We run flight tests for a developer of passenger aircraft whose whole wing tilts between hover and cruise. Before anything is built at full size, we need a one-fifth-scale tilt-wing VTOL unmanned aircraft that our own crew can fly, instrument and repair.

1. Quantity: two aircraft a year.
2. Hover for 9 minutes with 0.8 kg of test instruments on board. They come in a pack of up to 95 x 95 x 45 mm.
3. Change from hover to level flight on the wing and back. Our range is short, so flight on the wing must be possible at 40 m/s or less.
4. The wing makes its full swing in 8 s or less. If its drive loses power, it must stay where it is.
5. Ready to fly, no more than 20 kg, so that two people can lift it.
6. It travels fully assembled, wing level and rotors fitted, in a trailer bay 2.4 m long and 2.25 m wide.
7. The body must represent a passenger cabin: at least 250 mm wide and 290 mm deep at its largest section, with windows shown.
8. It takes off and lands vertically on mown grass or tarmac, in dry weather, from 0 to 35 °C.
9. It flies on the battery packs we own: 22.2 V, 10 Ah, 170 x 68 x 58 mm, 1.32 kg each. The crew changes them in the field without tools.
10. It carries our satellite-navigation antenna, 70 mm across and 61 mm high, with a free view of the sky.
11. The pilot must be able to stop all rotors by radio, and a person standing beside the aircraft by hand. Neither stop may depend on software.
12. Cost aim: €35,000 for each aircraft, with any tooling spread over the two.

The designer's answer:

**What nine minutes of hover cost**

I set a mass budget of 15 kg, or 147 N. Rotors of 700 mm at both wing tips sweep 0.77 m². Their ideal power is 147^1.5 / √(2 x 1.225 x 0.77) = 1.3 kW. At 55% overall efficiency that is 2.4 kW, so nine minutes take 360 Wh. Two of the customer's packs hold 444 Wh; one is not enough.

In parallel the packs would deliver 2,400 / 22.2 = 108 A. In series they deliver 54 A at 44.4 V, with a quarter of the heat in the same copper. I put them in series.

**Two large rotors and a small one behind**

Four rotors would also fit. Between the body and the edge of the trailer bay there is room for two 480 mm discs a side, 0.72 m² in all. They need about 3% more power and twice the motors, controllers and hubs, with no width left over. Two rotors win on cost. The price is that a failed main motor loses the aircraft, so it may fly only over ground kept clear of people.

Two rotors side by side can't control pitch in hover. Cyclic pitch would need a swashplate on each. A small fixed-pitch rotor at the tail, 250 mm across, does it with a reversing controller. In hover the main thrust line lies at x 75 and the tail rotor at x -893. With the centre of gravity at x 35, the tail carries 40 / 968 = 4% of the weight, about 6 N. A ring in the tailplane guards its blades, with about 10 mm at the tips when it stands upright. At full swivel they reach some 40 mm out of it, above and below.

The tail rotor hangs on a boom that swivels ±25° for yaw. Its thrust line crosses the swivel axis, so the servo carries none of the thrust. The ailerons lie in the main rotors' wash and help with yaw.

Each main motor needs about 1.0 kW at 2,800 rpm, or 3.5 N m. The pieces add up to 16.8 kg; the instruments add 0.8 kg and the leads about 0.6 kg. At these 18.2 kg it needs 3.5 x 18.2 / 15 = 4.2 N m. A stator 20 mm long is rated for only 3.5 N m, and an overheated motor drops the aircraft. I take 25 mm, which gives 3.5 x 25 / 20 = 4.4 N m and adds 240 g to the pair. The controller's 80 A hold the peak at 5.5 N m. Thrust grows with torque, so the peak gives 1.6 times the weight at 15 kg and 1.3 times at 18.2 kg.

**Swinging the wing and keeping it there**

The wing droops 4.3°, which puts the rotor axes 39.5 mm below the tilt axis. I size the structure for 130 N from each rotor. Together they turn the wing with 260 x 0.0395 = 10.3 N m. Air loads in transition are uncertain, so I double this to 21 N m.

A screw jack on a crank loses a third of its leverage at both ends of a 95° swing (cos 47.5° = 0.68). A worm and wheel pull equally everywhere. One start of module 1.5 on 25 mm gives a lead angle of 3.4°, which holds without a brake while friction stays above 0.06. The 40-tooth wheel turns with the wing and the worm stays in the body.

At 30% efficiency, a 1.5 N m gearmotor gives 1.5 x 40 x 0.3 = 18 N m, and 21 N m at its current limit. Its 106 rpm become 16°/s, so the swing takes 6 s. Worm and wheel are a bought pair; cutting two sets a year would cost more.

**Carrying a rotor at the end of a wing**

The wing turns on a 30 mm tube of 7075 aluminium in two bearings 141 mm apart. In hover, 130 N at 585 mm from the bearing bend it with 76 N m. The weakest place is the middle slot for the leads. It removes about 80° of the wall and halves the section's strength, which leaves roughly 110 MPa.

If only one rotor pulls, the nearer bearing carries 130 x 726 / 141 = 670 N. At 21 N m the wheel's teeth are pressed with 700 N, of which about 560 N can add to it. The rating is 2.9 kN.

Each wing half has a spar of 20 x 1.5 mm tube. Where it leaves its root plug it sees 65 N m on 375 mm³, or 174 MPa. In 6061 that leaves a factor of 1.6 on yield under constant vibration, so the spars are 7075 too, with 2.9. Fatigue at the slots and pin holes isn't in these sums yet (step 4). A 4 mm cross pin at each end sets the incidence and takes the torque.

The tube's bearings sit in two 9 mm aluminium mounts, screwed between plywood frames 110 mm apart. The landing gear's floor is tenoned through the same frames, so wing and landing loads meet in one box. The gear is an arch of 4.76 mm aluminium on two long skids, which suit grass. With the wing level, the blades clear the ground by 180 mm.

**Packs in the cabin**

The required cabin gives room for the packs side by side on a tray, centred at x 365. Their place sets the balance: about a quarter of the root chord, just behind the hover thrust line. Pegged stops move in 10 mm steps to trim it. The instruments stand in an open cradle at x 200, under a strap; its 100 x 100 x 48 mm take their 95 x 95 x 45 mm.

**Skins without moulds**

Laminated skins would be lighter, but every mould would be spread over two aircraft. I print the skins in PA12: 1.6 mm on the body, about 1.2 mm on wing and tail. The body is split so that each section fits the printer, and plywood formers line up the bonded joints. Formers, frames and trays are laser cut; plain tubes are sawn. Mounts, plugs and hubs are turned or milled from aluminium, because they need true bores.

The wing has 0.305 m². At a lift coefficient of 1.0 it stalls at √(2 x 147 / (1.225 x 0.305)) = 28 m/s. I plan to fly it at 36 m/s with 14 inch pitch. At 5,400 rpm that pitch advances only 32 m/s, so it is open whether the cambered blades still pull enough at 36.

**Surfaces and their servos**

At 36 m/s the air presses with 794 Pa. With a hinge-moment coefficient of 0.25, an aileron needs 0.19 N m and a flap 0.27 N m. Their standard servos give 0.65 N m steadily.

The tail is too thin for those, so it has micro servos: 0.06 N m steady and 0.18 N m peak. Elevators need 0.10 N m and rudders 0.12 N m at full deflection. They can hold that only briefly, so before release they need stronger servos or less travel at speed.

**Current, stops and leads**

A 100 A fuse links the packs. The three motor controllers return through a transistor switch that conducts only while two stop buttons and the relay of a stop receiver are all closed. No program takes part. A loop plug on the back disconnects the packs.

A button on the back would lie between the two rotor discs, which in hover reach forward to x 425. The buttons therefore sit on both sides of the nose at x 790, about 570 mm from the nearest blade tip in plan. Either one stops all rotors.

The pilot's radio receiver could bring a relay, but its own firmware might work it. The stop receiver on the power board's sled has a decoder of fixed logic instead. One key of its transmitter closes the relay, the other opens it. That transmitter is strapped to the pilot's own.

Wing leads enter the tilt tube at its middle through a slot that faces downward over the whole swing. A bow below it takes up the motion. The antenna stands in a nylon drum on the back; lifting the drum opens a hand hole to the electronics.

**Building and servicing**

The tilt drive is built first, screwed between the frames and bonded into the centre section. Rear sections, gear and the power board's sled follow. Then come the wing halves with their leads, the tail, and the forward body on six screws. Fairing, drum, rotors and packs go on last. With the forward body off, the sled slides out.

To change packs, the crew pulls the loop plug, lifts the windscreen off its magnets, unplugs the packs, lifts out their link with the fuse and opens two straps.

**Check against the brief**

1. Two a year: met; nothing needs a mould.
2. Nine minutes with 0.8 kg: missed as it stands. At 15 kg it takes 81% of the packs. My sum of pieces, leads and instruments comes to 18.2 kg, which would take 108%: the packs are empty after 8.3 minutes. The aircraft must come back to 15 kg, first through lighter skins, which may cost stiffness or moulds.
3. Flight on the wing at 40 m/s or less: to be tested. It stalls at about 28 m/s at 15 kg and 30.9 m/s at 18.2 kg, and the blades' pitch leaves little thrust much above 32. Step 4 must show enough, or the blades need more pitch. The change from hover and back is to be tested too.
4. Swing in 8 s: 6 s at up to 18 N m. At the doubled 21 N m the motor's bridge cuts out, so it isn't shown until step 4 gives the air loads; if they are too high, it needs a stronger gearmotor. Holding without power: to be tested under vibration, since greased worms can creep; if so, it needs a brake.
5. 20 kg: not shown. The estimate of 18.2 kg leaves 9% for glue, paint and the boards' components; these are to be added up, then the aircraft weighed.
6. Trailer bay: met, 2.12 m with the nose probe and 2.01 m over the discs.
7. Cabin: met, 282 x 330 mm, with four windows and a windscreen.
8. Grass and tarmac: landing loads, and cooling at 35 °C, to be tested. The cooling slot is open, so rain is excluded. At 0 °C the packs hold less; their data must show how much.
9. Packs: two fit; no tools needed. The model assumes a 150 A socket and 25C cells, which the customer has yet to confirm.
10. Antenna: met above about 30° of elevation, under nylon only. Lower down, the rotor blades and the raised wing pass through its view. Is that enough for the customer?
11. Stops: both cut the motor controllers in hardware. By radio: without software, by the stop receiver's own relay, but not yet shown over the whole flying area. Its range is to be tested with the rotors running, and the aircraft must stay inside it, because a key pressed beyond it stops nothing. By hand: with a button on each side of the nose, ahead of the discs. They are 380 mm above the ground, so one has to stoop near the blades. This stays open until step 3 finds a safe approach; otherwise the buttons must move.
12. Cost: not costed; release needs a priced parts list. Printed skins, two main rotors and the bought worm pair, blades and servos serve it.

Other weak spots are main motors at 97% of their rating in hover at 18.2 kg, micro servos short of steady torque, and a fuse that must pass peaks of up to 140 A for seconds. A blown fuse drops the aircraft. The fuse must stay at 100 A to guard its 8 AWG leads, so I ask for a slow one that carries 140 A for at least 10 s.

The model that follows doesn't have the lighter skins yet. The four steps below, the tail's micro servos and the priced parts list hold up its release.

1. Check the fuse's melting curve at 140 A against the longest peak.
2. Find 3.2 kg.
3. Work out how far people must stand back, and how one of them may approach a nose button.
4. Work out fatigue in tube and spars, air loads on the tilting wing, landing loads and the blades' thrust at 36 m/s.

design.py (build123d, millimetres) builds the pieces and their assembly, and ends with product, the parts list, where each made piece names the folder of its shop programs. Its other words: bodies: what moves as one, the first standing still; joins: how the copies of a body hold; joints: a tree, each at 0 in the pose drawn; loops: pins that close a linkage; couples: gears, screws, belts and cables; followers: pushed along until they touch; cables: drawn only; order: each copy with the way it comes from, and how far; show: about six seconds of the product at work; yearly: how many are made in a year; spec: the ratings, loads, sizes and flows of such a product; drives: what moves each axis; tools: tool points with their payload; balances: it walks, flies, swims or balances. Part 1 of 5:

FILE: design.py
"""One-fifth-scale tilt-wing demonstrator. x forward, y to the left wing, z up; the origin is on the ground between the feet."""
import functools
import math
from bisect import bisect
from collections import defaultdict
from itertools import accumulate
from types import SimpleNamespace

from build123d import *


def sin(a):
    return math.sin(math.radians(a))


def cos(a):
    return math.cos(math.radians(a))


def tan(a):
    return math.tan(math.radians(a))


def between(a, b, share):
    return a + (b - a) * share


def steps(a, b, count):
    return [between(a, b, k / count) for k in range(count + 1)]


def round_about(d, count, first=0):
    return [(d / 2 * cos(first + 360 * k / count), d / 2 * sin(first + 360 * k / count)) for k in range(count)]


def corners(x, y):
    return [(i * x / 2, j * y / 2) for i in (-1, 1) for j in (-1, 1)]


X, Y, Z = Vector(1, 0, 0), Vector(0, 1, 0), Vector(0, 0, 1)
SIDES = (("left", 1), ("right", -1))
PITCH = {2: 0.4, 2.5: 0.45, 3: 0.5, 4: 0.7, 5: 0.8}  # ISO metric coarse
CLEAR = {2: 2.4, 2.2: 2.6, 2.9: 3.3, 3: 3.4, 4: 4.5, 5: 5.5}
PILOT = {2.2: 1.7, 2.9: 2.3}  # for thread-forming screws in nylon
BOND = 0.15  # glue line; it takes up the scatter of printed and laser-cut pieces
PLAY = 0.3  # between printed pieces
PRESS, SLIP = 0.02, 0.02  # a dowel's hole is reamed so much under or over

# ---------------------------------------------------------------- fuselage
# x, half width, belly, back, height of the widest line, fullness above and below it
HULL = [
    (-775, 20, 464, 501, 482, 2.3, 2.0),
    (-740, 33, 448, 505, 479, 2.3, 2.0),
    (-700, 44, 433, 511, 476, 2.4, 2.1),
    (-600, 64, 410, 520, 471, 2.5, 2.2),
    (-500, 82, 387, 532, 467, 2.6, 2.2),
    (-400, 99, 365, 547, 464, 2.7, 2.3),
    (-300, 114, 344, 565, 462, 2.7, 2.3),
    (-200, 126, 325, 583, 460, 2.8, 2.3),
    (-100, 135, 309, 599, 459, 2.9, 2.3),
    (0, 139, 296, 609, 458, 2.9, 2.3),
    (100, 141, 286, 612, 456, 2.9, 2.3),
    (200, 141, 280, 610, 453, 2.9, 2.3),
    (300, 141, 277, 604, 449, 2.8, 2.3),
    (400, 139, 276, 593, 443, 2.7, 2.3),
    (500, 133, 278, 576, 434, 2.6, 2.3),
    (600, 121, 285, 550, 423, 2.4, 2.3),
    (700, 102, 299, 518, 412, 2.3, 2.2),
    (770, 83, 314, 490, 404, 2.2, 2.1),
    (830, 61, 332, 463, 398, 2.1, 2.1),
    (888, 35, 359, 434, 396, 2.0, 2.0),
    (912, 20, 376, 416, 396, 2.0, 2.0),
    (928, 4, 392, 400, 396, 2.0, 2.0),
]
SKIN = 1.6
NECK_X, BOOM_X, SEAM_X, CAP_X, NOSE_X = -700, -440, 82, 888, 928  # seams
AFT_X, CABIN_X, COCKPIT_X = -290, 330, 512  # further bonded joints, so that each section fits the printer
WINDOW_D, WINDOWS = 78, [(211, 499), (446, 490)]
SCREEN = [(585, 585), (540, 548), (520, 510), (529, 466), (560, 429), (606, 410), (662, 404), (742, 414), (816, 428), (900, 443)]  # its edge, seen from the side
LEDGE_W, LEDGE_T, PANE_T = 6, 3.6, 2.4  # under windows and windscreen
SHOULDER_X, SHOULDER_Y, SHOULDER_Z = -162, 98, 559  # the flats behind the wing
BAY_REAR, BAY_FRONT, BAY_Z, BAY_R = -12.5, 112, 546, 45.5  # the cut-out in which the wing turns
DRUM_X, DRUM_D, DRUM_TOP, DRUM_SCREW_Z = -150, 116, 628, 615
DRUM_FLOOR, DRUM_PCD, HAND_HOLE = 551, 100, 108  # with the drum off, a hand reaches the avionics
NOTCH_X, NOTCH = 553, (6, 20)  # for the fingernail that lifts the windscreen
VENT_X, VENT_W = -280, 44  # slot behind the drum, where the cooling air leaves
SEAM_SCREW_X, SEAM_SCREW_Z, SEAM_INSERT = 73, (312, 364, 480), 4.2
PROBE_D, PROBE_Z, PROBE_X = 9, 373, (830, 1066)
STATIC_D, STATIC_Z, STATIC_X = 10, 350, (830, 887)
AIR_BORE, NIPPLE_L, STATIC_PORT_X, STATIC_PORT_D = 7, 10, 880, 1
ARMING_X, ARMING_Y, ARMING_Z, ARMING_FLANGE, ARMING_SCREW_Y = 138, 30, 592, (20, 52), 22
TONGUE_W, TONGUE_T, TONGUE_X = 10, 2.4, 886  # the windscreen hooks under its front rim
BACK_HOLE_X, BACK_HOLE_D, NOSE_PIP = -66, 6, 3
BUTTON_X, BUTTON_Z, BUTTON_SINK, BUTTON_GRIP, RANGER_X, RANGER_Z = 790, 380, 2.2, 10, 249, 282  # a stop button on each side of the nose, well ahead of the discs
FORMER_T, FORMER_INSET, FORMER_W, FLANGE_T, FLANGE_W = 3, 2.5, 22, 5, 11
FRAME_T, FRAME_X, FRAME_INSET, FRAME_W, FRAME_TOP = 6, (-62, 54), 3.2, 28, 543  # rear faces of the main frames
DECK_Z, DECK_T, DECK_X, DECK_W = 372, 3, (-296, -52), 160
SLED_Z, SLED_T, SLED_BOSS, SLED_LIP, SLED_SCREW_Y, SLED_TONGUE = 360, 4, 7, (60, 40), 22, (45, 20)  # the power board slides out forward on this
TRAY_T, TRAY_X, TRAY_W = 4, (96, 560), 164
PACK, PACK_X, HATCH_X, STRAP_X, STRAP_W = (170, 68, 58), 365, 684, (360, 420), 20  # the packs bring the centre of gravity to a quarter of the chord
PACK_STOP, STOP_TOE, PEG_D, PEG_PITCH, PEG_STEPS = (10, 18), 10, 6, 10, (-1, 0, 1, 2)  # an end stop before and behind the packs
CRADLE, CRADLE_X = (100, 100, 50), 200  # room for the test instruments
MAT, FUSE, FUSE_X = (108, 60, 2), (22, 40, 18), 530
MAGNETS, MAGNET_D = [(584, 538), (843, 424)], 20  # hold the windscreen
TAIL_TUBE_D, TAIL_TUBE_X = 20, (-722, -280)
SPIGOT_W, SPIGOT_H, SPIGOT_L = 52, 26, 24  # carries the tail
TAIL_SCREW_X, TAIL_SCREW_Y, TAIL_SCREW_Z = -712, 19, 505

# ---------------------------------------------------------------- wing
TILT_X, TILT_Z, TILT_RANGE = 35, 570, 95
ROOT_Y, SPLIT_Y, ROTOR_Y = 156, 433, 655
DROOP_Y, DROOP = 130, 4.3  # where the wing begins to droop, and by how many degrees
ROOT_LE, ROOT_TE, TIP_LE, TIP_TE = 108, -153, 49, -138
WING_THICK, EDGE, WALL = 0.155, 1.4, 1.2  # share of the chord; thickness of trailing edges and of the skins of wing and tail
HINGE_ROOT, HINGE_TIP, HINGE_GAP, LUG_L = -81, -63, 0.6, 14
FAIRING_R, FAIRING_X, FAIRING_LIP = 43, 106, 590  # round back, front face and rear edge of the centre section
ROTOR_Z = TILT_Z - (ROTOR_Y - DROOP_Y) * tan(DROOP)
# x, half width, bottom and top from the rotor's axis
NACELLE = [(-141, 3, 2, 8), (-120, 9, -3, 14), (-70, 19, -14, 22), (-20, 27, -23, 28), (20, 31, -30, 31), (55, 33, -33, 33)]
NACELLE_X, NACELLE_D, NACELLE_VENT_X = 55, 66, -41
ESC, ESC_AT, ESC_LEAN = (82, 36, 12), (13, -19), 6.5  # middle of its top face, from the rotor's axis
SPAR_D, SPAR_WALL, SPAR_SWEEP, SPAR_Y = 20, 1.5, 2, (108, 672)
SPAR_WINDOW_Y, SPAR_WINDOW, LINER = 592, (42, 14), 1  # lets the motor leads out, through a nylon liner
SPAR_SEAT, PIN_D, ROOT_PIN_L = 20.24, 4, 26  # a 51/64 inch drill leaves a glue line round drawn tube; a cross pin at each end sets the incidence and takes the torque
PEG_AT, WING_PEG = -64, (16, 12, 6)  # a hollow peg clocks the inner panel to the outer one: seat, bore, length
LANE, LANE_D = 17, 10  # the signal leads run this far behind the spar; their plugs pass the ribs
INNER_BAYS, OUTER_BAYS = [(161, 222), (224, 338), (340, 425)], [(438, 548), (551, 645)]  # between the ribs

# ---------------------------------------------------------------- proprotors
MOTOR_X, MOTOR_D, MOTOR_L, MOTOR_PCD, SEAT_PCD, SEAT_PILOT = 108, 92, 55, 50, 24, 10
MOUNT_FLANGE, FLUTE_D, FLUTE_PCD = 6, 17, 57
STEM_D, STEM_BORE, STEM_L = 30, 24, 110
PHASES, BULLET_D, BULLET_L, BULLET_AT = (-1, 0, 1), 6.5, 16, (60, -19)  # the plugs in the motor's leads: height above its axis, and distance from its seat
PHASE_EXIT = 7.5  # from the seat: the leads leave the middle of the motor's base, clear of the spinning can
HUB_D, HUB_T, ROOT_T, BLADE_BOLT = 60, 6, 7, (22, 9)
BACK_BOSS, BACK_T, BACK_SPIGOT_D, BACK_SPIGOT_L = 3, 5, 85, 8
PROP_PITCH, PROP_STEEPEST = 356, 19
PROP_TURN = {"left": 2, "right": 54}  # a blade's angle from upright toward the left wing
# radius, leading edge, trailing edge, thickness
BLADE = [(36, 14, -14, 6), (48, 15, -19, 6), (70, 18, -36, 6), (100, 21, -48, 6), (140, 22, -46, 5.4), (200, 21, -36, 4.4), (260, 19, -25, 3.4), (315, 16, -15, 2.5), (338, 11, -12, 2), (350, 0, -10, 1.4)]
SPINNER, SPINNER_TIP = [(46, 0), (42, 24), (32, 52), (16, 81), (5, 97)], 104  # radius, length

# ---------------------------------------------------------------- tilt drive
TUBE_D, TUBE_BORE, TUBE_HALF, TUBE_FIT = 30, 25, 152, 0.04
TUBE_SLOTS, SLOT_ANGLE = [(0, 46, 18), (-97, 18, 10), (97, 18, 10)], 225  # y, length, width
PLUG_D, PLUG_L, PLUG_RIM, PLUG_SCREW_Y = 27, 44, 2, (137, 145)
B6806, B6801, B6000 = (30, 42, 7), (12, 21, 5), (10, 26, 8)  # bore, outside, width
RETAIN = 0.03  # play of a bearing in its seat, for retaining compound
MOUNT_Y, MOUNT_T, MOUNT_R = 65, 9, 26
# forward of and above the tilt axis, with corner radii
MOUNT_FOOT = (FRAME_X[0] + FRAME_T - TILT_X, FRAME_X[1] - TILT_X)
MOUNT_NOSE, MOUNT_BOTTOM = {1: 58, -1: 47}, -120  # the left one reaches further, for the worm
MOUNT_OUTLINES = {side: [(MOUNT_FOOT[1], MOUNT_BOTTOM, 1), (MOUNT_FOOT[1], -68, 3), (nose, -68, 4), (nose, 30, 3), (20, 30, 6), (10, MOUNT_R, 6), (-39, MOUNT_R, MOUNT_R), (-10, -46, 6), (MOUNT_FOOT[0], -72, 1), (MOUNT_FOOT[0], MOUNT_BOTTOM, 1)]
                  for side, nose in MOUNT_NOSE.items()}
MOUNT_WINDOW = [(-1, -110, 6), (-1, -58, 6), (-71, -79, 6), (-71, -110, 6)]
MOUNT_SCREW_V = (-110, -82)
MODULE, TEETH, WORM_D, WORM_L, BACKLASH = 1.5, 40, 25, 26, 0.15  # a matched catalogue pair with a throated wheel: 700 N and 300 MPa on the flanks at 21 N m
WORM_U, WORM_Y = (MODULE * TEETH + WORM_D) / 2, 43
WORM_LEAD, WORM_HELIX = math.pi * MODULE, math.degrees(math.atan(MODULE / WORM_D))
HOB_OVER = 8  # on the radius: the wheel's gaps are eased towards its faces, where the thread and the grease enter
WORM_SHOULDER, WORM_NECK, WORM_ENDS, WORM_STEP, WORM_FLAT, DRIVE_SHAFT = 19, 13, (-44, 27), -29, 11, 8
WHEEL_D, WHEEL_W, WHEEL_HUB_D, WHEEL_HUB_L, WHEEL_SCREW_Z, WHEEL_SCREWS = 64, 14, 40, 14, 22, (90, 180)
BLOCK_W, BLOCK_T, BLOCK_NOSE, BLOCK_BORE, BLOCK_SCREWS, COVER_SCREW_U, COVER_T = 31, 11, 16.5, 22, (-11, 11), 12, 1.6
BLOCK_PIN_L = 14  # a dowel in each block fixes the centre distance
COUPLING_D, COUPLING_L, COUPLING_V, COUPLING_SCREWS = 18, 25, -56, (5, 19)
GEARMOTOR_V, GEARMOTOR_D, GEARMOTOR_BOSS, GEARMOTOR_PCD, PLATE_T, PLATE_SCREWS = -65, 36, 22, 28, 8, (-6, 6)
COLLAR_D, COLLAR_L, COLLAR_LAND = 40, 10, 33.5
FORK_T, FORK_R, FORK_ARM, FORK_HUB, FORK_SCREW = 12.7, 41, 9, 40, 90
STOP_T, STOP_FACE, PAD, STOP_SCREWS = 6.35, 2.2, (16, 6, 2), [(22, -53), (38, -53)]
SWITCH_R, SWITCH_DROP, SWITCH_TRAVEL = 33, 11.1, 3  # the plunger still has travel left with the pad squeezed flat
TAPPET_OUT = 1  # a screw in each arm of the fork is set to press its switch 0.3 past the click
SUB_MICROSWITCH_L = 19.8  # case length
SUB_MICROSWITCH_H = 10.2  # case height
SUB_MICROSWITCH_T = 6.4  # case thickness
SUB_MICROSWITCH_BELOW = 2.9  # mounting holes above the case's foot
SUB_MICROSWITCH_PITCH = 9.5  # between the mounting holes
SUB_MICROSWITCH_HOLE = 2.35  # mounting hole
SUB_MICROSWITCH_PX = -2.5  # plunger from the middle, along x
SUB_MICROSWITCH_PD = 2  # plunger diameter
SUB_MICROSWITCH_TX = [-8, 0.8, 8]  # terminals along x
SUB_MICROSWITCH_TERM_W = 3.2  # terminal width
SUB_MICROSWITCH_TERM_L = 6.4  # terminal length
SUB_MICROSWITCH_TERM_T = 0.5  # terminal thickness
SUB_MICROSWITCH_EYE = 1.6  # hole in the terminal, 0 for none
SUB_MICROSWITCH_FREE = 10.9  # actuator's top at rest, above the holes
CLAMP_X, CLAMP_T, CLAMP_H, CLAMP_SCREWS = 34, 7, 8, (-17.5, 17.5)  # grips the wing's leads, under the tilt mounts; its cap comes off through the front frame
POWER_LANES, SIGNAL_LANES, CLAMP_SQUEEZE = (4, 11), (24.5, 30.5, 36.5), 0.1
FEED_LEAD, POWER_LEAD, SIGNAL_LEAD, SIGNAL_WIDTH = 6.5, 5, 1.5, 4.5  # 8 AWG, 10 AWG, and a flat lead of three cores
ENCODER_D, ENCODER_W, READER_SCREW, READER_SPACER = 44, 8, (42, 6), 8

# ---------------------------------------------------------------- tail
RING_X, RING_Z, RING_R, RING_W, RING_H, RING_END = -893, 489, 145, 17, 27, 6
STAB_LE, STAB_TE, STAB_Z, STAB_THICK, STAB_ROOT, STAB_TIP, ELEVATOR_X = -713, -862, 482, 0.13, 162, 360, -809
JOINER_X, JOINER_D, JOINER_HALF, STAB_LANE_X = -742, 10, 228, -729
FIN_Y, FIN_CANT, FIN_RISE = 362, 3.5, 0.05
# height above the tailplane, leading edge, trailing edge, thickness
FIN = [(-86, -783, -923, 18), (0, -714, -884, 21), (189, -794, -935, 18)]
RUDDER_HINGE = [(20, -828), (186, -876)]  # height and x at both ends
FIN_SCREW_X, FIN_SCREW_Z, FIN_SCREW_Y, FIN_LANE_X = (-740, -761), 481, 367, -781
SWIVEL_Z, SWIVEL_RANGE, SWIVEL_SERVO_X, BARREL_X, BARREL_D = 442, 25, -735.4, (-796, -761), 27
HOUSING_Z, HOUSING_W, HOUSING_SCREWS = 464, 40, [(x, y) for x in (-749, -728) for y in (-16, 16)]
BOOM_D, BOOM_L, BOOM_FLAT, BOOM_SCREWS = 20, 70, 8, (56, 65)
CRANK_T, CRANK_HUB = 8, 20
BRACKET_Z, BRACKET_T, BRACKET_D, BRACKET_W = 458, 4, 30, 14
TAIL_MOTOR_D, TAIL_MOTOR_L, TAIL_MOTOR_PCD, TAIL_SHAFT = 37, 30, 19, 5
TAIL_HUB_Z, TAIL_HUB_AF, TAIL_HUB_H, TAIL_SLEEVE_D, TAIL_SLEEVE_L = 494, 17, 13, 13, 20
GRIP_D, GRIP_L, GRIP_FLATS, GRIP_SLOT, GRIP_DEPTH, GRIP_BOLT, GRIP_FLOOR = 13, 27, 10, 4, 14, 21, 4.5
GRIP_PIN, GRIP_PIN_R, GRIP_PIN_HOLE = (2, 6), 4.2, 3.5  # two dowels set and lock the pitch of each grip
TAIL_PROP_R, TAIL_CHORD, TAIL_PITCH = 125, 32, 14

# ---------------------------------------------------------------- servos, their arms and the length of their pushrods
STANDARD = SimpleNamespace(length=40.4, width=20, ears=54.5, ear=2.5, pitch=49.5, across=(-5, 5), hole=4.4, up=10, down=26.7, axis=10.1, boss=13, collar=1.6, spline=5.9, plate=(12.6, 15.6), arm=26, tip=3.5, eye=3, link=54, screw=2.9, wire=2.5,
                           land=5.5, ball=7.94, ball_w=6, end=21, thread=9)
MICRO = SimpleNamespace(length=22.8, width=12.2, ears=32.3, ear=2.5, pitch=27.8, across=(0,), hole=2.4, up=6.8, down=15.9, axis=6.1, boss=11.6, collar=4, spline=4.8, plate=(13.2, 15), arm=17, tip=2.4, eye=2, link=46, screw=2.2, wire=2,
                        land=3.8, ball=4.8, ball_w=3.6, end=15, thread=7)
ARM_BOSS, HINGE_REAM = 1, 0.03  # elevators and rudders run on their wires in reamed end ribs

# ---------------------------------------------------------------- landing gear
GEAR_T, GEAR_TOP, GEAR_FLAT, GEAR_R, GEAR_SLOPE = 4.76, 283, 26, 100, 64
GEAR_X, GEAR_BOLTS = (-58, 119), corners(84, 28)
# the legs in the flat blank: x, and the distance along the blank from its middle
LEG_REAR, LEG_FRONT = [(-75, 120), (-149, 370)], [(129, 120), (153, 370)]
LEG_GAP = [(-115, 370), (-30, 128), (82, 128), (119, 370)]
ARCH_CROWN = (26, 74)
PAD_Z, FLOOR_Z, FLOOR_T, FLOOR_W = 306.5, 322, 6.35, 90  # the gear floor is tenoned through both main frames
SKID_D, SKID_BORE, SKID_X, FOOT_X, FOOT_L, FOOT_R = 10, 8, (-548, 536), (-130, 136), 44, 7
SKID_NOSE, SKID_HEEL = (22, 45, 52, 22), (34, 110, 18, 12)  # straight, radius, degrees, straight
DOWEL_D, DOWEL_L, DOWEL_IN_TIP = 7.94, 50, 20  # joins each tip to the skid

# ---------------------------------------------------------------- boards and avionics
BOARD_T, STANDOFF, VOLTS, FULL_VOLTS = 1.6, 10, 44.4, 50.4
POWER_BOARD, POWER_AT = (96, 128), (-1, -14)
CONTROL_BOARD, CONTROL_AT = (100, 112), (-202, 0)
BOARD_MARGIN = 5
# middle of each pair of poles, and the way from minus to plus: heavy pigtails are soldered in, the other leads are plugged
POWER_PADS = {"packs": (37, -13, -14), "left motor": (-38, 27, 14), "right motor": (-38, 1, -14), "tail motor": (-40, -30, -5), "control board": (-40, -46, -3), "regulator": (-40, 48, 3),
              "sense": (30, 56, 0), "kill": (13, 57, 2.5), "stop": (3, 57, 2.5), "run": (-7, 57, 2)}
PIGTAILS, PIGTAIL_HOLE = ("packs", "left motor", "right motor"), 4.4
# keyed plugs in the leads: length, width, height, and from the middle to each pole
FEED_PLUG, PACK_PLUG, MOTOR_PLUG, PHASE_PLUG, SERVO_PLUG = (48, 34, 16, 9), (24, 34, 16, 9), (40, 21, 10, 5.5), (24, 13, 6, 4), (20, 8, 3, 0)
WING_PLUGS = ["right flap", "right aileron", "right motor", "left motor", "left aileron", "left flap"]
TAIL_PLUGS = ["right rudder", "right elevator", "tail motor", "swivel", "left elevator", "left rudder"]
CONTROL_PLUGS = {**{name: (x, 13 * k - 32.5) for x, row in ((44, WING_PLUGS), (-44, TAIL_PLUGS)) for k, name in enumerate(row)}, "autopilot": (30, 0),
                 "supply": (-31, 50), "regulator": (-15, 50), "backup": (2, 50), "gearmotor": (18, 50), "run": (31, 50), "lower limit": (-12, -50), "upper limit": (0, -50), "encoder": (18, -50)}
PILOT_TRAY, PILOT_AT, DAMPER_H, DAMPERS = (72, 84, 2), (-112, 0), 15, corners(56, 68)
ON_SLED = ("Backup pack", "Stop receiver")
# size, and x and y on the deck or the sled
UNITS = {"Tail controller": ((58, 24, 12), (-112, -64)), "Servo regulator": ((58, 24, 14), (-112, 64)), "Backup pack": ((56, 22, 18), (-2, 66)), "Stop receiver": ((28, 22, 14), (43, 67)), "Receiver": ((26, 36, 10), (-268, -26)), "Satellite receiver": ((30, 40, 12), (-268, 22))}
AUTOPILOT, AIR_DATA, AIR_DATA_AT, RANGER = (44, 50, 16), (26, 22, 12), (755, 325), (36, 20, 14)


# ================================================================ plain solids
def block(x0, x1, y0, y1, z0, z1):
    return Solid.make_box(abs(x1 - x0), abs(y1 - y0), abs(z1 - z0), Plane((min(x0, x1), min(y0, y1), min(z0, z1))))


def rod(at, along, d, length):
    return Solid.make_cylinder(d / 2, length, Plane(at, z_dir=along))


def prism(outline, along):
    return Solid.extrude(Face(outline), along)


def tapped(at, along, d, depth):
    """A blind tapped hole, with its tap drill three pitches deeper."""
    return [rod(at, along, d, depth), rod(at, along, d - PITCH[d], depth + 3 * PITCH[d])]


def countersunk(at, along, d, depth):
    """For an ISO 10642 screw whose head lies at that point."""
    return [rod(at, along, CLEAR[d], depth), Solid.make_cone(1.12 * d, d / 2, 0.62 * d, Plane(at, z_dir=along))]


def turned(profile):
    with BuildPart() as part:
        with BuildSketch(Plane.XZ):
            Polygon(*profile, align=None)
        revolve(axis=Axis.Z)
    return part.part


def tube(d, bore, length):
    with BuildPart() as part:
        with BuildSketch():
            Circle(d / 2)
            if bore:
                Circle(bore / 2, mode=Mode.SUBTRACT)
        extrude(amount=length)
    return part.part


def rounded_outline(points):
    """A flat face through corners (x, y, radius)."""
    with BuildSketch() as outline:
        with BuildLine():
            Polyline(*[p[:2] for p in points], close=True)
        make_face()
        for x, y, r in points:
            if r:
                fillet(outline.vertices().sort_by_distance((x, y, 0))[0], r)
    return outline.sketch


def mirrored(part):
    with BuildPart() as other:
        mirror(part, about=Plane.XZ)
    return other.part


# ================================================================ outer shapes
def row_at(rows, x):
    """The row at x, on smooth curves through the given rows."""
    k = min(max(bisect([r[0] for r in rows], x) - 1, 0), len(rows) - 2)

    def slope(j, i):
        a, b, c = rows[max(j - 1, 0)], rows[j], rows[min(j + 1, len(rows) - 1)]
        if a is b or b is c:
            return (c[i] - a[i]) / (c[0] - a[0])
        return ((b[i] - a[i]) * (c[0] - b[0]) / (b[0] - a[0]) + (c[i] - b[i]) * (b[0] - a[0]) / (c[0] - b[0])) / (c[0] - a[0])

    h = rows[k + 1][0] - rows[k][0]
    t = (x - rows[k][0]) / h
    return [(1 + 2 * t) * (1 - t) ** 2 * rows[k][i] + t * (1 - t) ** 2 * h * slope(k, i) + t * t * (3 - 2 * t) * rows[k + 1][i] + t * t * (t - 1) * h * slope(k + 1, i) for i in range(1, len(rows[0]))]


def oval(x, half, z0, z1, mid, above=2, below=2, y=0):
    """An outline across X; a fullness of 2 is an ellipse."""
    edges = []
    for way, high, power in ((1, z1 - mid, above), (-1, z0 - mid, below)):
        fine = [(y + way * half * math.copysign(abs(cos(a)) ** (2 / power), cos(a)), mid + high * (sin(a) ** (2 / power) if 0 < a < 180 else 0)) for a in steps(0, 180, 240)]
        run = [0, *accumulate(map(math.dist, fine, fine[1:]))]
        spots = [(bisect(run, s) - 1, s) for s in steps(0, run[-1], 12)[1:-1]]
        points = [Vector(x, *fine[0]), *(between(Vector(x, *fine[i]), Vector(x, *fine[i + 1]), (s - run[i]) / (run[i + 1] - run[i])) for i, s in spots), Vector(x, *fine[-1])]
        edges.append(Edge.make_spline(points, [Z * (s * way * run[-1] / 12) for s in (1, -1)], parameters=list(range(13)), scale=False))
    return Wire(edges)


def hull_row(x, inset=0):
    now, on = row_at(HULL, x), row_at(HULL, x + 1)
    half, z0, z1 = (now[i] + way * inset * math.hypot(1, on[i] - now[i]) for i, way in enumerate((-1, 1, -1)))
    return half, z0, z1, *now[3:]


def hull_outline(x, inset=0):
    return oval(x, *hull_row(x, inset))


def hull_side(x, z):
    """y of the fuselage's left side."""
    half, z0, z1, mid, above, below = hull_row(x)
    high, power = (z1 - mid, above) if z > mid else (z0 - mid, below)
    return half * (1 - ((z - mid) / high) ** power) ** (1 / power)


def hull_back(x, y, inset=0):
    """z of the fuselage's back."""
    half, _, z1, mid, above, _ = hull_row(x, inset)
    return mid + (z1 - mid) * max(1 - (abs(y) / half) ** above, 0) ** (1 / above)


@functools.cache
def hull(x0, x1, inset=0):
    return Solid.make_loft([hull_outline(x, inset) for x in steps(x0, x1, max(round((x1 - x0) / 40), 5))])


def half_thickness(x, le, te, thick):
    """A symmetric four-digit aerofoil with a blunt trailing edge."""
    s = min(max((le - x) / (le - te), 0), 1)
    return 5 * thick * (0.2969 * math.sqrt(s) - 0.126 * s - 0.3516 * s ** 2 + 0.2843 * s ** 3 - 0.1036 * s ** 4) + s * EDGE / 2


CHORD_STEPS = [1 - cos(a) for a in steps(0, 90, 12)]


def curve(points):
    return Edge.make_spline(points, parameters=list(range(len(points))))


def aerofoil_side(place, le, te, thick, way):
    """place turns (x, thickness) into a point."""
    return curve([place(x, way * half_thickness(x, le, te, thick)) for x in (between(le, te, s) for s in CHORD_STEPS)])


def aerofoil(*station):
    upper, lower = aerofoil_side(*station, 1), aerofoil_side(*station, -1)
    return Wire([upper, Edge.make_line(upper @ 1, lower @ 1), lower])


def panel(station, *places, grow=0):
    return Solid.make_loft([aerofoil(place, le + grow, te - grow, thick + 2 * grow) for place, le, te, thick in map(station, places)], ruled=True)


def panel_room(station, places, rear, front=None):
    """The hollow of a wing or fin, back to x = rear(place)."""
    outlines = []
    for s in places:
        place, le, te, thick = station(s)
        xs = [between(le - 4 if front is None else front, rear(s), share) for share in CHORD_STEPS[::2]]
        upper, lower = (curve([place(x, way * (half_thickness(x, le, te, thick) - WALL * 1.1)) for x in xs]) for way in (1, -1))
        outlines.append(Wire([upper, Edge.make_line(upper @ 1, lower @ 1), lower, Edge.make_line(lower @ 0, upper @ 0)]))
    return Solid.make_loft(outlines, ruled=True)


def wing_station(y):
    """Placing, leading edge, trailing edge and thickness of the left wing at y."""
    share = (y - ROOT_Y) / (ROTOR_Y - ROOT_Y)
    le, te = between(ROOT_LE, TIP_LE, share), between(ROOT_TE, TIP_TE, share)
    return lambda x, t: Vector(x, y, TILT_Z - (y - DROOP_Y) * tan(DROOP) + t), le, te, WING_THICK * (le - te)


def stab_station(y):
    return lambda x, t: Vector(x, y, STAB_Z + t), STAB_LE, STAB_TE, STAB_THICK * (STAB_LE - STAB_TE)


def fin_station(h):
    a, b = FIN[:2] if h < 0 else FIN[1:]
    le, te, thick = (between(a[i], b[i], (h - a[0]) / (b[0] - a[0])) for i in (1, 2, 3))
    up, out = Vector(0, sin(FIN_CANT), cos(FIN_CANT)), Vector(0, cos(FIN_CANT), -sin(FIN_CANT))
    return lambda x, t: Vector(x, FIN_Y, STAB_Z) + up * (h + (x - te) * FIN_RISE * (h == FIN[-1][0])) + out * t, le, te, thick


def nacelle(inset=0, x0=NACELLE[0][0], x1=NACELLE_X):
    rows = [(x, *row_at(NACELLE, x)) for x in steps(x0, x1, 8)]
    return Solid.make_loft([oval(x, half - inset, ROTOR_Z + z0 + inset, ROTOR_Z + z1 - inset, ROTOR_Z + (z0 + z1) / 2, y=ROTOR_Y) for x, half, z0, z1 in rows])


@functools.cache
def wing_body():
    return panel(wing_station, ROOT_Y, ROTOR_Y)


@functools.cache
def stab_body():
    return panel(stab_station, STAB_ROOT, STAB_TIP)


@functools.cache
def fin_body():
    """The left fin; each tip is rounded off like half a spindle."""
    with BuildPart() as fin:
        add(panel(fin_station, *(row[0] for row in FIN)))
        for h, way in ((FIN[0][0], -1), (FIN[-1][0], 1)):
            place, le, te, thick = fin_station(h)
            side = aerofoil_side(place, le, te, thick, way)
            half = Face(Wire([side, Edge.make_line(side @ 1, place(te, 0)), Edge.make_line(place(te, 0), place(le, 0))]))
            revolve(half, Axis(place(te, 0), place(le, 0) - place(te, 0)), 180)
    return fin.part


def blend(a, b, reach):
    """The larger of two heights, with a fillet where they meet."""
    return max(a, b) + max(reach - abs(a - b), 0) ** 2 / (4 * reach)


def fairing_outline(y, inset):
    """Section of the wing's middle at y: the fuselage's back, blended into the wing's root."""
    place, le, te, thick = wing_station(ROOT_Y)
    chord = place(0, 0).Z
    share = min((ROOT_Y - abs(y)) / 46, 1)
    le += 22 * share * share * (3 - 2 * share) - inset
    xs = [between(le, TILT_X - FAIRING_R - 12, s) for s in CHORD_STEPS]
    half = lambda x: half_thickness(x, le, te, thick) - inset * min((le - x) / 10, 1)
    top = lambda x: between(half(x), blend(half(x), hull_back(x, y, inset) - chord, 14), math.sqrt(min((le - x) / 18, 1)))
    points = [Vector(x, y, chord + top(x)) for x in xs[:0:-1]] + [Vector(x, y, chord - half(x)) for x in xs]
    return Wire([curve(points), Edge.make_line(points[-1], points[0])])


def fairing_body(inset, half_span):
    with BuildPart() as body:
        with BuildSketch(Plane.XZ.offset(-ROOT_Y - 1)):
            with Locations((TILT_X, TILT_Z)):
                Circle(FAIRING_R - inset)
                Rectangle(FAIRING_X - inset - TILT_X, 3 * FAIRING_R, align=(Align.MIN, Align.CENTER))
        extrude(amount=2 * ROOT_Y + 2)
        add(Solid.make_loft([fairing_outline(y, inset) for y in steps(-half_span, half_span, 26)]), mode=Mode.INTERSECT)
    return body.part


# ================================================================ hinged surfaces, on the left side
def wing_hinge(y):
    return between(HINGE_ROOT, HINGE_TIP, (y - ROOT_Y) / (ROTOR_Y - ROOT_Y))


def rudder_hinge(h):
    (h0, x0), (h1, x1) = RUDDER_HINGE
    return between(x0, x1, (h - h0) / (h1 - h0))


# span: both ends; hollow: its cavity; lug: where the fixed part reaches round the hinge wire; servo_at: station of its servo
FLAP = SimpleNamespace(body=wing_body, station=wing_station, hinge=wing_hinge, way=1, span=(169, 428), hollow=(173, 419), lug=(425, 434), servo=STANDARD, servo_at=285, travel=25)
AILERON = SimpleNamespace(body=wing_body, station=wing_station, hinge=wing_hinge, way=1, span=(430, 607), hollow=(440, 603), lug=FLAP.lug, servo=STANDARD, servo_at=484, travel=25)
ELEVATOR = SimpleNamespace(body=stab_body, station=stab_station, hinge=lambda y: ELEVATOR_X, way=1, span=(169, 343), hollow=(172, 340), lug=None, servo=MICRO, servo_at=268, travel=20)  # ends short of the rudder's swing
RUDDER = SimpleNamespace(body=fin_body, station=fin_station, hinge=rudder_hinge, way=-1, span=(21, 225), hollow=(25, 178), lug=(185, 230), servo=MICRO, servo_at=50, travel=20)
SURFACES = {"Flap": FLAP, "Aileron": AILERON, "Elevator": ELEVATOR, "Rudder": RUDDER}
HINGE_WIRES = {"Wing": (FLAP, 159, 670), "Elevator": (ELEVATOR, 163, 359), "Rudder": (RUDDER, 8, 196)}


def hinge_frame(surface, s):
    """On the hinge at station s: x forward, z along the hinge, y toward the side of the servo's hatch."""
    point = lambda s: surface.station(s)[0](surface.hinge(s), 0)
    along = (point(surface.span[1]) - point(surface.span[0])).normalized() * surface.way
    return Plane(point(s), X - along * along.X, along)


def nose_radius(surface, s):
    return half_thickness(surface.hinge(s), *surface.station(s)[1:])


def cove_front(surface):
    return lambda s: surface.hinge(s) + (nose_radius(surface, s) + HINGE_GAP + 1.6) / hinge_frame(surface, s).x_dir.X


def along_hinge(surface, s0, s1, grow, tail):
    """A round nose about the hinge, closed behind by the points that tail gives."""
    outlines = []
    for s in (s0, s1):
        frame, r = hinge_frame(surface, s), nose_radius(surface, s) + grow
        at = lambda x, y: frame.from_local_coords((x, y, 0))
        points = [at(0, r), *(at(*p) for p in tail(s)), at(0, -r)]
        outlines.append(Wire([Edge.make_three_point_arc(at(0, -r), at(r, 0), at(0, r)), *map(Edge.make_line, points, points[1:])]))
    return Solid.make_loft(outlines, ruled=True)


def behind_hinge(surface, s0, s1, grow):
    return along_hinge(surface, s0, s1, grow, lambda s: [(0, 30), (-120, 30), (-120, -30), (0, -30)])


def lug_block(surface, grow=0):
    a, b = (hinge_frame(surface, s) for s in surface.lug)
    return a * block(-LUG_L - 5.5 * grow, 40, -40, 40, -surface.way * grow, surface.way * ((b.origin - a.origin).length + grow))


def hinge_hole(surface, s0, s1, d):
    a, b = (hinge_frame(surface, s).origin for s in (s0, s1))
    return rod(a, b - a, d, (b - a).length)


def bay(servo):
    """The servo's room, in the frame of its hinge: x from and to, the hatch's inner face, z from and to, the hatch's screws."""
    middle = servo.link + servo.axis - servo.length / 2
    x0, x1, z0, z1 = middle - servo.ears / 2 - 1.2, middle + servo.ears / 2 + 1.2, -servo.down - 1.3, servo.plate[1] + 3.4
    xs = (x0 + 6, x1 - 6) if servo is STANDARD else (middle,)
    return SimpleNamespace(x0=x0, x1=x1, y=servo.width / 2 + PLAY, z0=z0, z1=z1, lap=7, seat=servo.width / 2 + 1.7, screws=[(x, z) for x in xs for z in (z0 - 3.5, z1 + 3.5)])


def ear_holes(servo):
    return [(servo.axis - servo.length / 2 + way * servo.pitch / 2, y) for way in (-1, 1) for y in servo.across]


def bay_frame(surface):
    """The thickening round a servo's bay."""
    b = bay(surface.servo)
    return hinge_frame(surface, surface.servo_at) * block(b.x0 - 1.6, b.x1 + 1.6, b.y - 6.5, 40, b.z0 - b.lap - 1.6, b.z1 + b.lap + 1.6)


def bay_cuts(surface):
    b = bay(surface.servo)
    cuts = [block(b.x0, b.x1, -b.y, 40, b.z0, b.z1), block(b.x0, b.x1, b.y, 40, b.z0 - b.lap, b.z1 + b.lap), *(rod((x, b.y, z), -Y, PILOT[2.2], 7) for x, z in b.screws)]
    return [hinge_frame(surface, surface.servo_at) * cut for cut in cuts]


def moving_surface(surface):
    servo, frame = surface.servo, hinge_frame(surface, surface.servo_at)
    r, (z0, z1) = nose_radius(surface, surface.servo_at), servo.plate
    chord = lambda s: (surface.hinge(s) - surface.station(s)[2]) * frame.x_dir.X
    room = along_hinge(surface, *surface.hollow, -PLAY - 1, lambda s: [(11 - chord(s), 0.8), (11 - chord(s), -0.8)]) - frame * block(-90, 20, -20, 20, z0 - 1, z1 + 1)
    with BuildPart() as part:
        add(surface.body() & behind_hinge(surface, *surface.span, -PLAY))
        if surface.lug:
            add(lug_block(surface, 0.8), mode=Mode.SUBTRACT)
        add(room.solids(), mode=Mode.SUBTRACT)
        with BuildSketch(frame.offset(z0)):  # the horn
            Polygon((-servo.arm, 0), (-6, 0), (-5, r), (servo.tip * 0.9, servo.arm - servo.tip * 0.4), (-servo.tip * 0.8, servo.arm + servo.tip * 0.6), (-servo.arm, r / 3), align=None)
            with Locations((0, servo.arm)):
                Circle(servo.tip + 0.5)
        extrude(amount=z1 - z0)
        add(frame * rod((0, servo.arm, z1), Z, servo.land, ARM_BOSS))
        add(frame * rod((0, servo.arm, z0), Z, servo.eye + (0.2 if servo is STANDARD else 0.05), 5), mode=Mode.SUBTRACT)
        ends = surface.span[0] - 1, (surface.lug[0] if surface is RUDDER else surface.span[1] + 1)
        add(hinge_hole(surface, *(ends if servo is STANDARD else surface.hollow), servo.wire + PLAY), mode=Mode.SUBTRACT)
        if servo is MICRO:
            add(hinge_hole(surface, *ends, servo.wire + HINGE_REAM), mode=Mode.SUBTRACT)
        add(hinge_hole(surface, *ends, max(0.55 * r, 4)).moved(Location(frame.x_dir * -0.9 * r)), mode=Mode.SUBTRACT)  # lets the powder out
    return part.part


def servo_hatch(surface):
    servo, b, frame = surface.servo, bay(surface.servo), hinge_frame(surface, surface.servo_at)
    front, rear = servo.link + servo.axis, servo.link + servo.axis - servo.length
    with BuildPart() as hatch:
        add(surface.body() & frame * block(b.x0 + PLAY, b.x1 - PLAY, b.y, 40, b.z0 - b.lap + PLAY, b.z1 + b.lap - PLAY))
        add([frame * block(x0, x1, 1 - servo.width / 2, b.y + 0.5, -8, 0) for x0, x1 in ((b.x0 + PLAY, rear - 0.2), (front + 0.2, b.x1 - PLAY))])  # posts for the servo's ears
        cuts = [rod((servo.link + x, y, 0), -Z, PILOT[servo.screw], 8) for x, y in ear_holes(servo)]
        cuts += [block(servo.link - servo.arm * 0.56, min(servo.link + servo.arm * 0.56, b.x1 - 2), 0, 40, servo.plate[0] - 0.7, servo.plate[1] + 0.5 + ARM_BOSS)]
        if servo is STANDARD:  # room for the rod end at full travel
            cuts += [block(b.x0, b.x1, servo.arm * cos(surface.travel) - 7, 40, servo.plate[1], servo.plate[1] + servo.ball_w + 2.5)]
        cuts += [hole for x, z in b.screws for hole in (rod((x, b.y, z), Y, CLEAR[2.2], 20), rod((x, b.seat, z), Y, 4.6, 20))]
        add([frame * cut for cut in cuts], mode=Mode.SUBTRACT)
    return hatch.part


# ================================================================ fuselage
def former_seat(x, way):
    """A rebate for half of a former, and the opening in the flange behind it."""
    return [prism(hull_outline(x, FORMER_INSET), X * (way * FORMER_T / 2)), prism(hull_outline(x, FLANGE_W), X * (way * (FLANGE_T + 1)))]


def hull_room(x0, x1):
    return hull(x0 + FLANGE_T, x1 - FLANGE_T, SKIN)


def through_hull(x, z, d):
    return rod((x, -200, z), Y, d, 400)


def seam_screws():
    """Where each screw of the main seam bears, and the way it points out."""
    x = FRAME_X[1] + FRAME_T
    found = [(z, hull_side(x, z), (hull_side(x, z + 1) - hull_side(x, z - 1)) / 2) for z in SEAM_SCREW_Z]
    return [(Vector(SEAM_SCREW_X, s * y, z), Vector(0, s, -slope).normalized()) for _, s in SIDES for z, y, slope in found]


def stop_buttons():
    """Where the flange of each stop button sits in the nose, and the way it points out."""
    x, z = BUTTON_X, BUTTON_Z
    ahead, up = ((hull_side(x + a, z + b) - hull_side(x - a, z - b)) / 2 for a, b in ((1, 0), (0, 1)))
    ways = [(s, Vector(-ahead, s, -up).normalized()) for _, s in SIDES]
    return [(Vector(x, s * hull_side(x, z), z) - out * BUTTON_SINK, out) for s, out in ways]


def spigot(x0, x1, grow=0):
    with BuildPart() as part:
        with BuildSketch(Plane.YZ.offset(x0)):
            with Locations((0, STAB_Z)):
                RectangleRounded(SPIGOT_W + 2 * grow, SPIGOT_H + 2 * grow, 4)
        extrude(amount=x1 - x0)
    return part.part


def make_tail_boom():
    with BuildPart() as boom:
        add(hull(NECK_X, BOOM_X))
        add([hull_room(NECK_X, BOOM_X), *former_seat(BOOM_X, -1)], mode=Mode.SUBTRACT)
        add(spigot(NECK_X - SPIGOT_L, NECK_X + 1))
        holes = [rod((NECK_X + 6, 0, STAB_Z), -X, TAIL_TUBE_D + 2 * BOND, NECK_X + 6 - TAIL_TUBE_X[0]), rod((NECK_X, 0, STAB_Z), -X, TAIL_TUBE_D - 2, SPIGOT_L)]
        holes += [rod((TAIL_SCREW_X, s * TAIL_SCREW_Y, STAB_Z + SPIGOT_H / 2), -Z, 5, 9) for _, s in SIDES]
        holes += [rod((NECK_X - 1, 0, 456), X, 12, 8), rod((NECK_X + 14, -14, 420), Z, 14, 26)]  # leads of the swivel's servo and of the tail motor
        add(holes, mode=Mode.SUBTRACT)
    return boom.part


def make_aft_section():
    with BuildPart() as shell:
        add(hull(BOOM_X, AFT_X))
        add([hull_room(BOOM_X, AFT_X), *former_seat(BOOM_X, 1), *former_seat(AFT_X, -1)], mode=Mode.SUBTRACT)
    return shell.part


def shoulders(grow=0):
    with BuildPart() as notch:
        with BuildSketch(Plane.XZ.offset(SHOULDER_Y - grow), Plane.XZ.offset(-SHOULDER_Y + grow - 60)):
            with Locations((SHOULDER_X - grow, SHOULDER_Z - grow)):
                RectangleRounded(180, 80, 5 + grow, align=Align.MIN)
        extrude(amount=60)
    return notch.part.solids()


def make_centre_section():
    rear, front = FRAME_X
    below = block(rear - 5, rear + FRAME_T + 2, -150, 150, 250, FRAME_TOP + 2)
    with BuildPart() as room:
        add(hull(AFT_X + FLANGE_T, front - 3, SKIN))
        add(shoulders(SKIN), mode=Mode.SUBTRACT)
        add(block(BAY_REAR - SKIN, BAY_REAR + 1, -150, 150, BAY_Z, 650), mode=Mode.SUBTRACT)  # wall behind the wing
        add(block(rear - 3, rear + FRAME_T, -150, 150, 250, FRAME_TOP + 1), mode=Mode.SUBTRACT)  # land for the rear frame
        add(block(rear, front, -GEAR_FLAT, GEAR_FLAT, 250, PAD_Z), mode=Mode.SUBTRACT)  # pad under the gear floor
        add(rod((DRUM_X, 0, DRUM_FLOOR - 3), Z, DRUM_D + 2 * (PLAY + SKIN), 80), mode=Mode.SUBTRACT)  # well for the drum
        add([rod((DRUM_X + x, y, DRUM_FLOOR - 9), Z, 8, 8) for x, y in round_about(DRUM_PCD, 3)], mode=Mode.SUBTRACT)
    with BuildPart() as shell:
        add(hull(AFT_X, SEAM_X))
        add(room.part, mode=Mode.SUBTRACT)
        add([block(BAY_REAR, SEAM_X + 1, -150, 150, BAY_Z, 650), *shoulders()], mode=Mode.SUBTRACT)
        seat = hull_outline(rear, FRAME_INSET)
        add([*former_seat(AFT_X, 1), prism(seat, X * (FRAME_T + 1)) & below, prism(hull_outline(rear, 12), X * -4) & below], mode=Mode.SUBTRACT)
        add([prism(seat, X * 6).moved(Pos(X=front - rear - 5)), prism(hull_outline(front + FRAME_T, FRAME_INSET), X * 40).moved(Pos(X=-FRAME_T))], mode=Mode.SUBTRACT)
        add([through_hull(TILT_X, TILT_Z, 2 * BAY_R), block(front - 5, front + 1, -GEAR_FLAT - 0.5, GEAR_FLAT + 0.5, PAD_Z, PAD_Z + 9)], mode=Mode.SUBTRACT)
        ears = [rod((DRUM_X + x, y, DRUM_FLOOR - 12), Z, 11, 13) for x, y in round_about(DRUM_PCD, 3)]
        add([rod((DRUM_X, 0, DRUM_FLOOR), Z, DRUM_D + 2 * PLAY, 80), rod((DRUM_X, 0, DRUM_FLOOR - 4), Z, HAND_HOLE, 5) - ears], mode=Mode.SUBTRACT)
        with BuildSketch(Plane.XY.offset(DRUM_FLOOR + 3)):
            with Locations(((VENT_X + DRUM_X) / 2, 0)):
                SlotOverall(DRUM_X - VENT_X, VENT_W)
        extrude(amount=60, mode=Mode.SUBTRACT)
        holes = [rod((DRUM_X + x, y, DRUM_FLOOR), -Z, PILOT[2.9], 10) for x, y in round_about(DRUM_PCD, 3)]
        holes += [rod((x, y, GEAR_TOP), Z, CLEAR[5], PAD_Z - GEAR_TOP + 1) for x, y in GEAR_BOLTS] + [rod((BACK_HOLE_X, 0, FRAME_TOP + 30), Z, BACK_HOLE_D, 50)]
        holes += [hole for at, out in seam_screws() for hole in (*countersunk(at, -out, 4, 6), rod(at, out, 9.2, 4))]
        add(holes, mode=Mode.SUBTRACT)
    return shell.part


def window_ledge(x0, x1, window):
    return (through_hull(*window, WINDOW_D + 2 * LEDGE_W) - hull(x0, x1, LEDGE_T)).solids()


def window_cuts(x0, x1, window):
    return [*(through_hull(*window, WINDOW_D) - hull(x0, x1, SKIN + BOND)).solids(), through_hull(*window, WINDOW_D - 2 * LEDGE_W)]

def make_cabin():
    x, (well_x, well_y), (body_y, body_x) = FRAME_X[1] + FRAME_T, (v / 2 + 1 for v in ARMING_FLANGE), (v / 2 + 0.7 for v in FEED_PLUG[1:3])
    with BuildPart() as room:
        add(hull_room(SEAM_X, CABIN_X))
        add(window_ledge(SEAM_X, CABIN_X, WINDOWS[0]), mode=Mode.SUBTRACT)
        add(block(SEAM_X, BAY_FRONT + SKIN, -150, 150, BAY_Z - SKIN, 650), mode=Mode.SUBTRACT)  # step under the wing's nose
        add(block(TRAY_X[0] + 4, TRAY_X[0] + 6.5, -150, 150, 250, DECK_Z), mode=Mode.SUBTRACT)  # rib under the battery tray
        add(block(ARMING_X - well_x - 2, ARMING_X + well_x + 2, ARMING_Y - well_y - 2, ARMING_Y + well_y + 2, ARMING_Z - 7, 650), mode=Mode.SUBTRACT)  # well for the arming plug
        add(block(RANGER_X - RANGER[0] / 2, RANGER_X + RANGER[0] / 2, -RANGER[1] / 2, RANGER[1] / 2, 250, RANGER_Z), mode=Mode.SUBTRACT)
    with BuildPart() as tongue:
        add(prism(hull_outline(x, FRAME_INSET + 0.2), X * (SEAM_X - x)))
        add(prism(hull_outline(x, FRAME_INSET + 2.2), X * (SEAM_X - x)), mode=Mode.SUBTRACT)
        add([rod(at - out * SEAM_INSERT, -out, 12, 9) for at, out in seam_screws()])
        add([block(x - 1, x + 4, -150, 150, 250, 650), block(x, SEAM_X, -150, 150, FRAME_TOP, 650)], mode=Mode.SUBTRACT)
        add([rod(at, -out, 5, 14) for at, out in seam_screws()], mode=Mode.SUBTRACT)
    with BuildPart() as shell:
        add(hull(SEAM_X, CABIN_X))
        add([room.part, *former_seat(CABIN_X, -1)], mode=Mode.SUBTRACT)
        add([prism(hull_outline(SEAM_X, 14), X * (FLANGE_T + 1)), block(SEAM_X - 1, BAY_FRONT, -150, 150, BAY_Z, 650)], mode=Mode.SUBTRACT)
        add(window_cuts(SEAM_X, CABIN_X, WINDOWS[0]), mode=Mode.SUBTRACT)
        add(tongue.part)
        holes = [rod((TRAY_X[0], y, z), X, d, 10) for y, z, d in ((0, 329, 60), (-62, 338, 40), (62, 338, 40))]
        holes += [block(ARMING_X - a, ARMING_X + a, ARMING_Y - b, ARMING_Y + b, z0, z1) for a, b, z0, z1 in ((well_x, well_y, ARMING_Z, 650), (body_x, body_y, ARMING_Z - 8, ARMING_Z))]
        holes += [block(SEAM_X, TILT_X + MOUNT_NOSE[1] + 4, WORM_Y - BLOCK_NOSE - 6, MOUNT_Y + MOUNT_T + 6, BAY_Z - SKIN - 1, BAY_Z)]  # clears the worm's blocks
        holes += [rod((ARMING_X, ARMING_Y + s * ARMING_SCREW_Y, ARMING_Z), -Z, PILOT[2.2], 8) for _, s in SIDES]
        holes += [rod((RANGER_X, 0, RANGER_Z + 1), -Z, 10.6, 13)]
        add(holes, mode=Mode.SUBTRACT)
    return shell.part


def make_forward_cabin():
    with BuildPart() as shell:
        add(hull(CABIN_X, COCKPIT_X))
        add([hull_room(CABIN_X, COCKPIT_X) - window_ledge(CABIN_X, COCKPIT_X, WINDOWS[1]), *former_seat(CABIN_X, 1), *former_seat(COCKPIT_X, -1)], mode=Mode.SUBTRACT)
        add(window_cuts(CABIN_X, COCKPIT_X, WINDOWS[1]), mode=Mode.SUBTRACT)
    return shell.part


def window(x0, x1, at):
    """Thicker inside its ledge."""
    disc = lambda d: rod((at[0], 0, at[1]), Y, d - 2 * PLAY, 200)
    with BuildPart() as pane:
        add(hull(x0, x1) & disc(WINDOW_D))
        add(hull(x0, x1, SKIN) - disc(WINDOW_D - 2 * LEDGE_W), mode=Mode.SUBTRACT)
        add(hull(x0, x1, PANE_T), mode=Mode.SUBTRACT)
    return pane.part


def make_rear_window_left():
    return window(SEAM_X, CABIN_X, WINDOWS[0])


def make_rear_window_right():
    return mirrored(make_rear_window_left())


def make_front_window_left():
    return window(CABIN_X, COCKPIT_X, WINDOWS[1])


def make_front_window_right():
    return mirrored(make_front_window_left())


def screen_prism(grow):
    """All that lies above and ahead of the windscreen's edge."""
    edge = Edge.make_spline([Vector(x, -200, z) for x, z in SCREEN])
    moved = Edge.make_spline([edge @ s + (edge % s).cross(Y) * -grow for s in steps(0, 1, 24)])
    points = [moved @ 1, Vector(NOSE_X, -200, SCREEN[0][1] + 20), moved @ 0]
    return prism(Wire([moved, *map(Edge.make_line, points, points[1:])]), Y * 400)


def make_cockpit():
    (x0, z0), (x1, z1), r = *MAGNETS, MAGNET_D / 2 + 3
    with BuildPart() as room:
        add(hull_room(COCKPIT_X, CAP_X))
        add((screen_prism(LEDGE_W) - hull(COCKPIT_X, CAP_X, LEDGE_T)).solids(), mode=Mode.SUBTRACT)
        add(block(PROBE_X[0] - 3, CAP_X, -9, 9, 300, PROBE_Z + 8), mode=Mode.SUBTRACT)  # socket of both probes
        add(block(AIR_DATA_AT[0] - 13, AIR_DATA_AT[0] + 13, -11, 11, 300, AIR_DATA_AT[1]), mode=Mode.SUBTRACT)
        add([rod(at - out * BUTTON_GRIP, out, 18, 30) for at, out in stop_buttons()], mode=Mode.SUBTRACT)  # bosses of the stop buttons
    with BuildPart() as shell:
        add(hull(COCKPIT_X, CAP_X))
        add([room.part, *former_seat(COCKPIT_X, 1)], mode=Mode.SUBTRACT)
        add((screen_prism(0) - hull(COCKPIT_X, CAP_X, SKIN + BOND)).solids(), mode=Mode.SUBTRACT)
        add((screen_prism(0).moved(Pos(Z=2)) - hull(COCKPIT_X, CAP_X, SKIN + BOND) - block(COCKPIT_X + 80, NOSE_X + 1, -210, 210, 250, 650)).solids(), mode=Mode.SUBTRACT)  # lets the rear edge swing up
        add(screen_prism(-LEDGE_W), mode=Mode.SUBTRACT)
        add([block(COCKPIT_X + 3, x0 + r, -r, r, z0 - 6, z0), block(COCKPIT_X + 3, COCKPIT_X + 24, -2, 2, z0 - 1, hull_back(COCKPIT_X + 24, 0) - 0.6), block(x1 - r, CAP_X - 2, -r, r, z1 - 6, z1)])  # carry the magnets
        holes = [rod((x, 0, z), -Z, MAGNET_D + 2 * BOND, 3) for x, z in MAGNETS]
        holes += [hole for d, z in ((PROBE_D, PROBE_Z), (STATIC_D, STATIC_Z)) for hole in (rod((PROBE_X[0], 0, z), X, d + 2 * BOND, 80), rod((PROBE_X[0] - 4, 0, z), X, d - 3, 5))]
        holes += [hole for at, out in stop_buttons() for hole in (rod(at - out * (BUTTON_GRIP + 1), out, 12 + PLAY, 20), rod(at, out, 14.6, 8))]
        holes += [rod((CAP_X, 0, 400), -X, 20 + 2 * BOND, 6), block(x1 + r, TONGUE_X + PLAY, -TONGUE_W / 2 - PLAY, TONGUE_W / 2 + PLAY, z1, z1 + 1.5 + TONGUE_T + PLAY)]
        add(holes, mode=Mode.SUBTRACT)
        with BuildSketch(Plane.XY.offset(hull_back(NOTCH_X, 0) - 10)):
            with Locations((NOTCH_X, 0)):
                SlotOverall(NOTCH[1], NOTCH[0], rotation=90)
        extrude(amount=20, mode=Mode.SUBTRACT)
    return shell.part


def make_windscreen():
    with BuildPart() as hatch:
        add(hull(COCKPIT_X, CAP_X) & screen_prism(-PLAY))
        add(hull(COCKPIT_X, CAP_X, SKIN) - [rod((x, 0, z), Z, MAGNET_D + 4, 50) for x, z in MAGNETS], mode=Mode.SUBTRACT)
        x, z = MAGNETS[1]
        add(rod((x, 0, z), Z, MAGNET_D + 4, 12))
        with BuildSketch(Plane.XZ.offset(-TONGUE_W / 2)):
            Polygon((x, z + 1.5), (TONGUE_X, z + 1.5), (TONGUE_X, z + 1.5 + TONGUE_T), (TONGUE_X - 8, z + 1.5 + TONGUE_T), (x + MAGNET_D / 2, z + 11), (x, z + 11), align=None)
        extrude(amount=TONGUE_W)
        add([rod((x, 0, z), Z, MAGNET_D + 2 * BOND, 3) for x, z in MAGNETS], mode=Mode.SUBTRACT)
    return hatch.part


def make_nose_cap():
    with BuildPart() as cap:
        add(hull(CAP_X, NOSE_X))
        add(hull(CAP_X + 2, NOSE_X - 10, SKIN), mode=Mode.SUBTRACT)
        add([rod((CAP_X + 1, 0, 400), -X, 20, 5), rod((NOSE_X - 1, 0, HULL[-1][4]), X, 2 * NOSE_PIP - 1, NOSE_PIP)])
        add([rod((CAP_X + 3, 0, 400), -X, 16, 8), rod((CAP_X, 0, PROBE_Z), X, PROBE_D + 2 * PLAY, 40)], mode=Mode.SUBTRACT)
    return cap.part


def make_probe():
    return tube(PROBE_D, AIR_BORE, PROBE_X[1] - PROBE_X[0])


AIR_SPIGOT = AIR_BORE / 2 - 0.05
PROBE_TIP = [(1.25, -8), (AIR_SPIGOT - 0.3, -8), (AIR_SPIGOT, -7.7), (AIR_SPIGOT, 0), (PROBE_D / 2, 0), (PROBE_D / 2, 7), (3, 9), (1.25, 9)]
NIPPLE = [(0.8, -NIPPLE_L), (1.25, -NIPPLE_L), (1.6, 2 - NIPPLE_L), (1.6, 0), (AIR_SPIGOT, 0), (AIR_SPIGOT, 5.7), (AIR_SPIGOT - 0.3, 6), (0.8, 6)]
STATIC_L, STATIC_DEPTH = STATIC_X[1] - STATIC_X[0], STATIC_PORT_X - STATIC_X[0] + 3
STATIC_TUBE = [(0, STATIC_DEPTH), (AIR_BORE / 2, STATIC_DEPTH), (AIR_BORE / 2, 0), (STATIC_D / 2 - 0.4, 0), (STATIC_D / 2, 0.4), (STATIC_D / 2, STATIC_L - 1), (STATIC_D / 2 - 1, STATIC_L), (0, STATIC_L)]


def make_probe_tip():
    return turned(PROBE_TIP)


def make_hose_nipple():
    return turned(NIPPLE)  # stretches a hose of 2.5 bore


def make_static_tube():
    """Shut in front; two side ports take the static pressure."""
    with BuildPart() as part:
        add(turned(STATIC_TUBE))
        add(rod((0, -STATIC_D, STATIC_PORT_X - STATIC_X[0]), Y, STATIC_PORT_D, 2 * STATIC_D), mode=Mode.SUBTRACT)
    return part.part


def make_tail_tube():
    return tube(TAIL_TUBE_D, TAIL_TUBE_D - 2, TAIL_TUBE_X[1] - TAIL_TUBE_X[0])


def hull_face(x, inset):
    """A section of the fuselage, laid flat."""
    return Plane.YZ.offset(x).to_local_coords(Face(hull_outline(x, inset)))


def band(z0, z1, half=200):
    return Face(Wire.make_polygon([(-half, z0), (half, z0), (half, z1), (-half, z1)]))
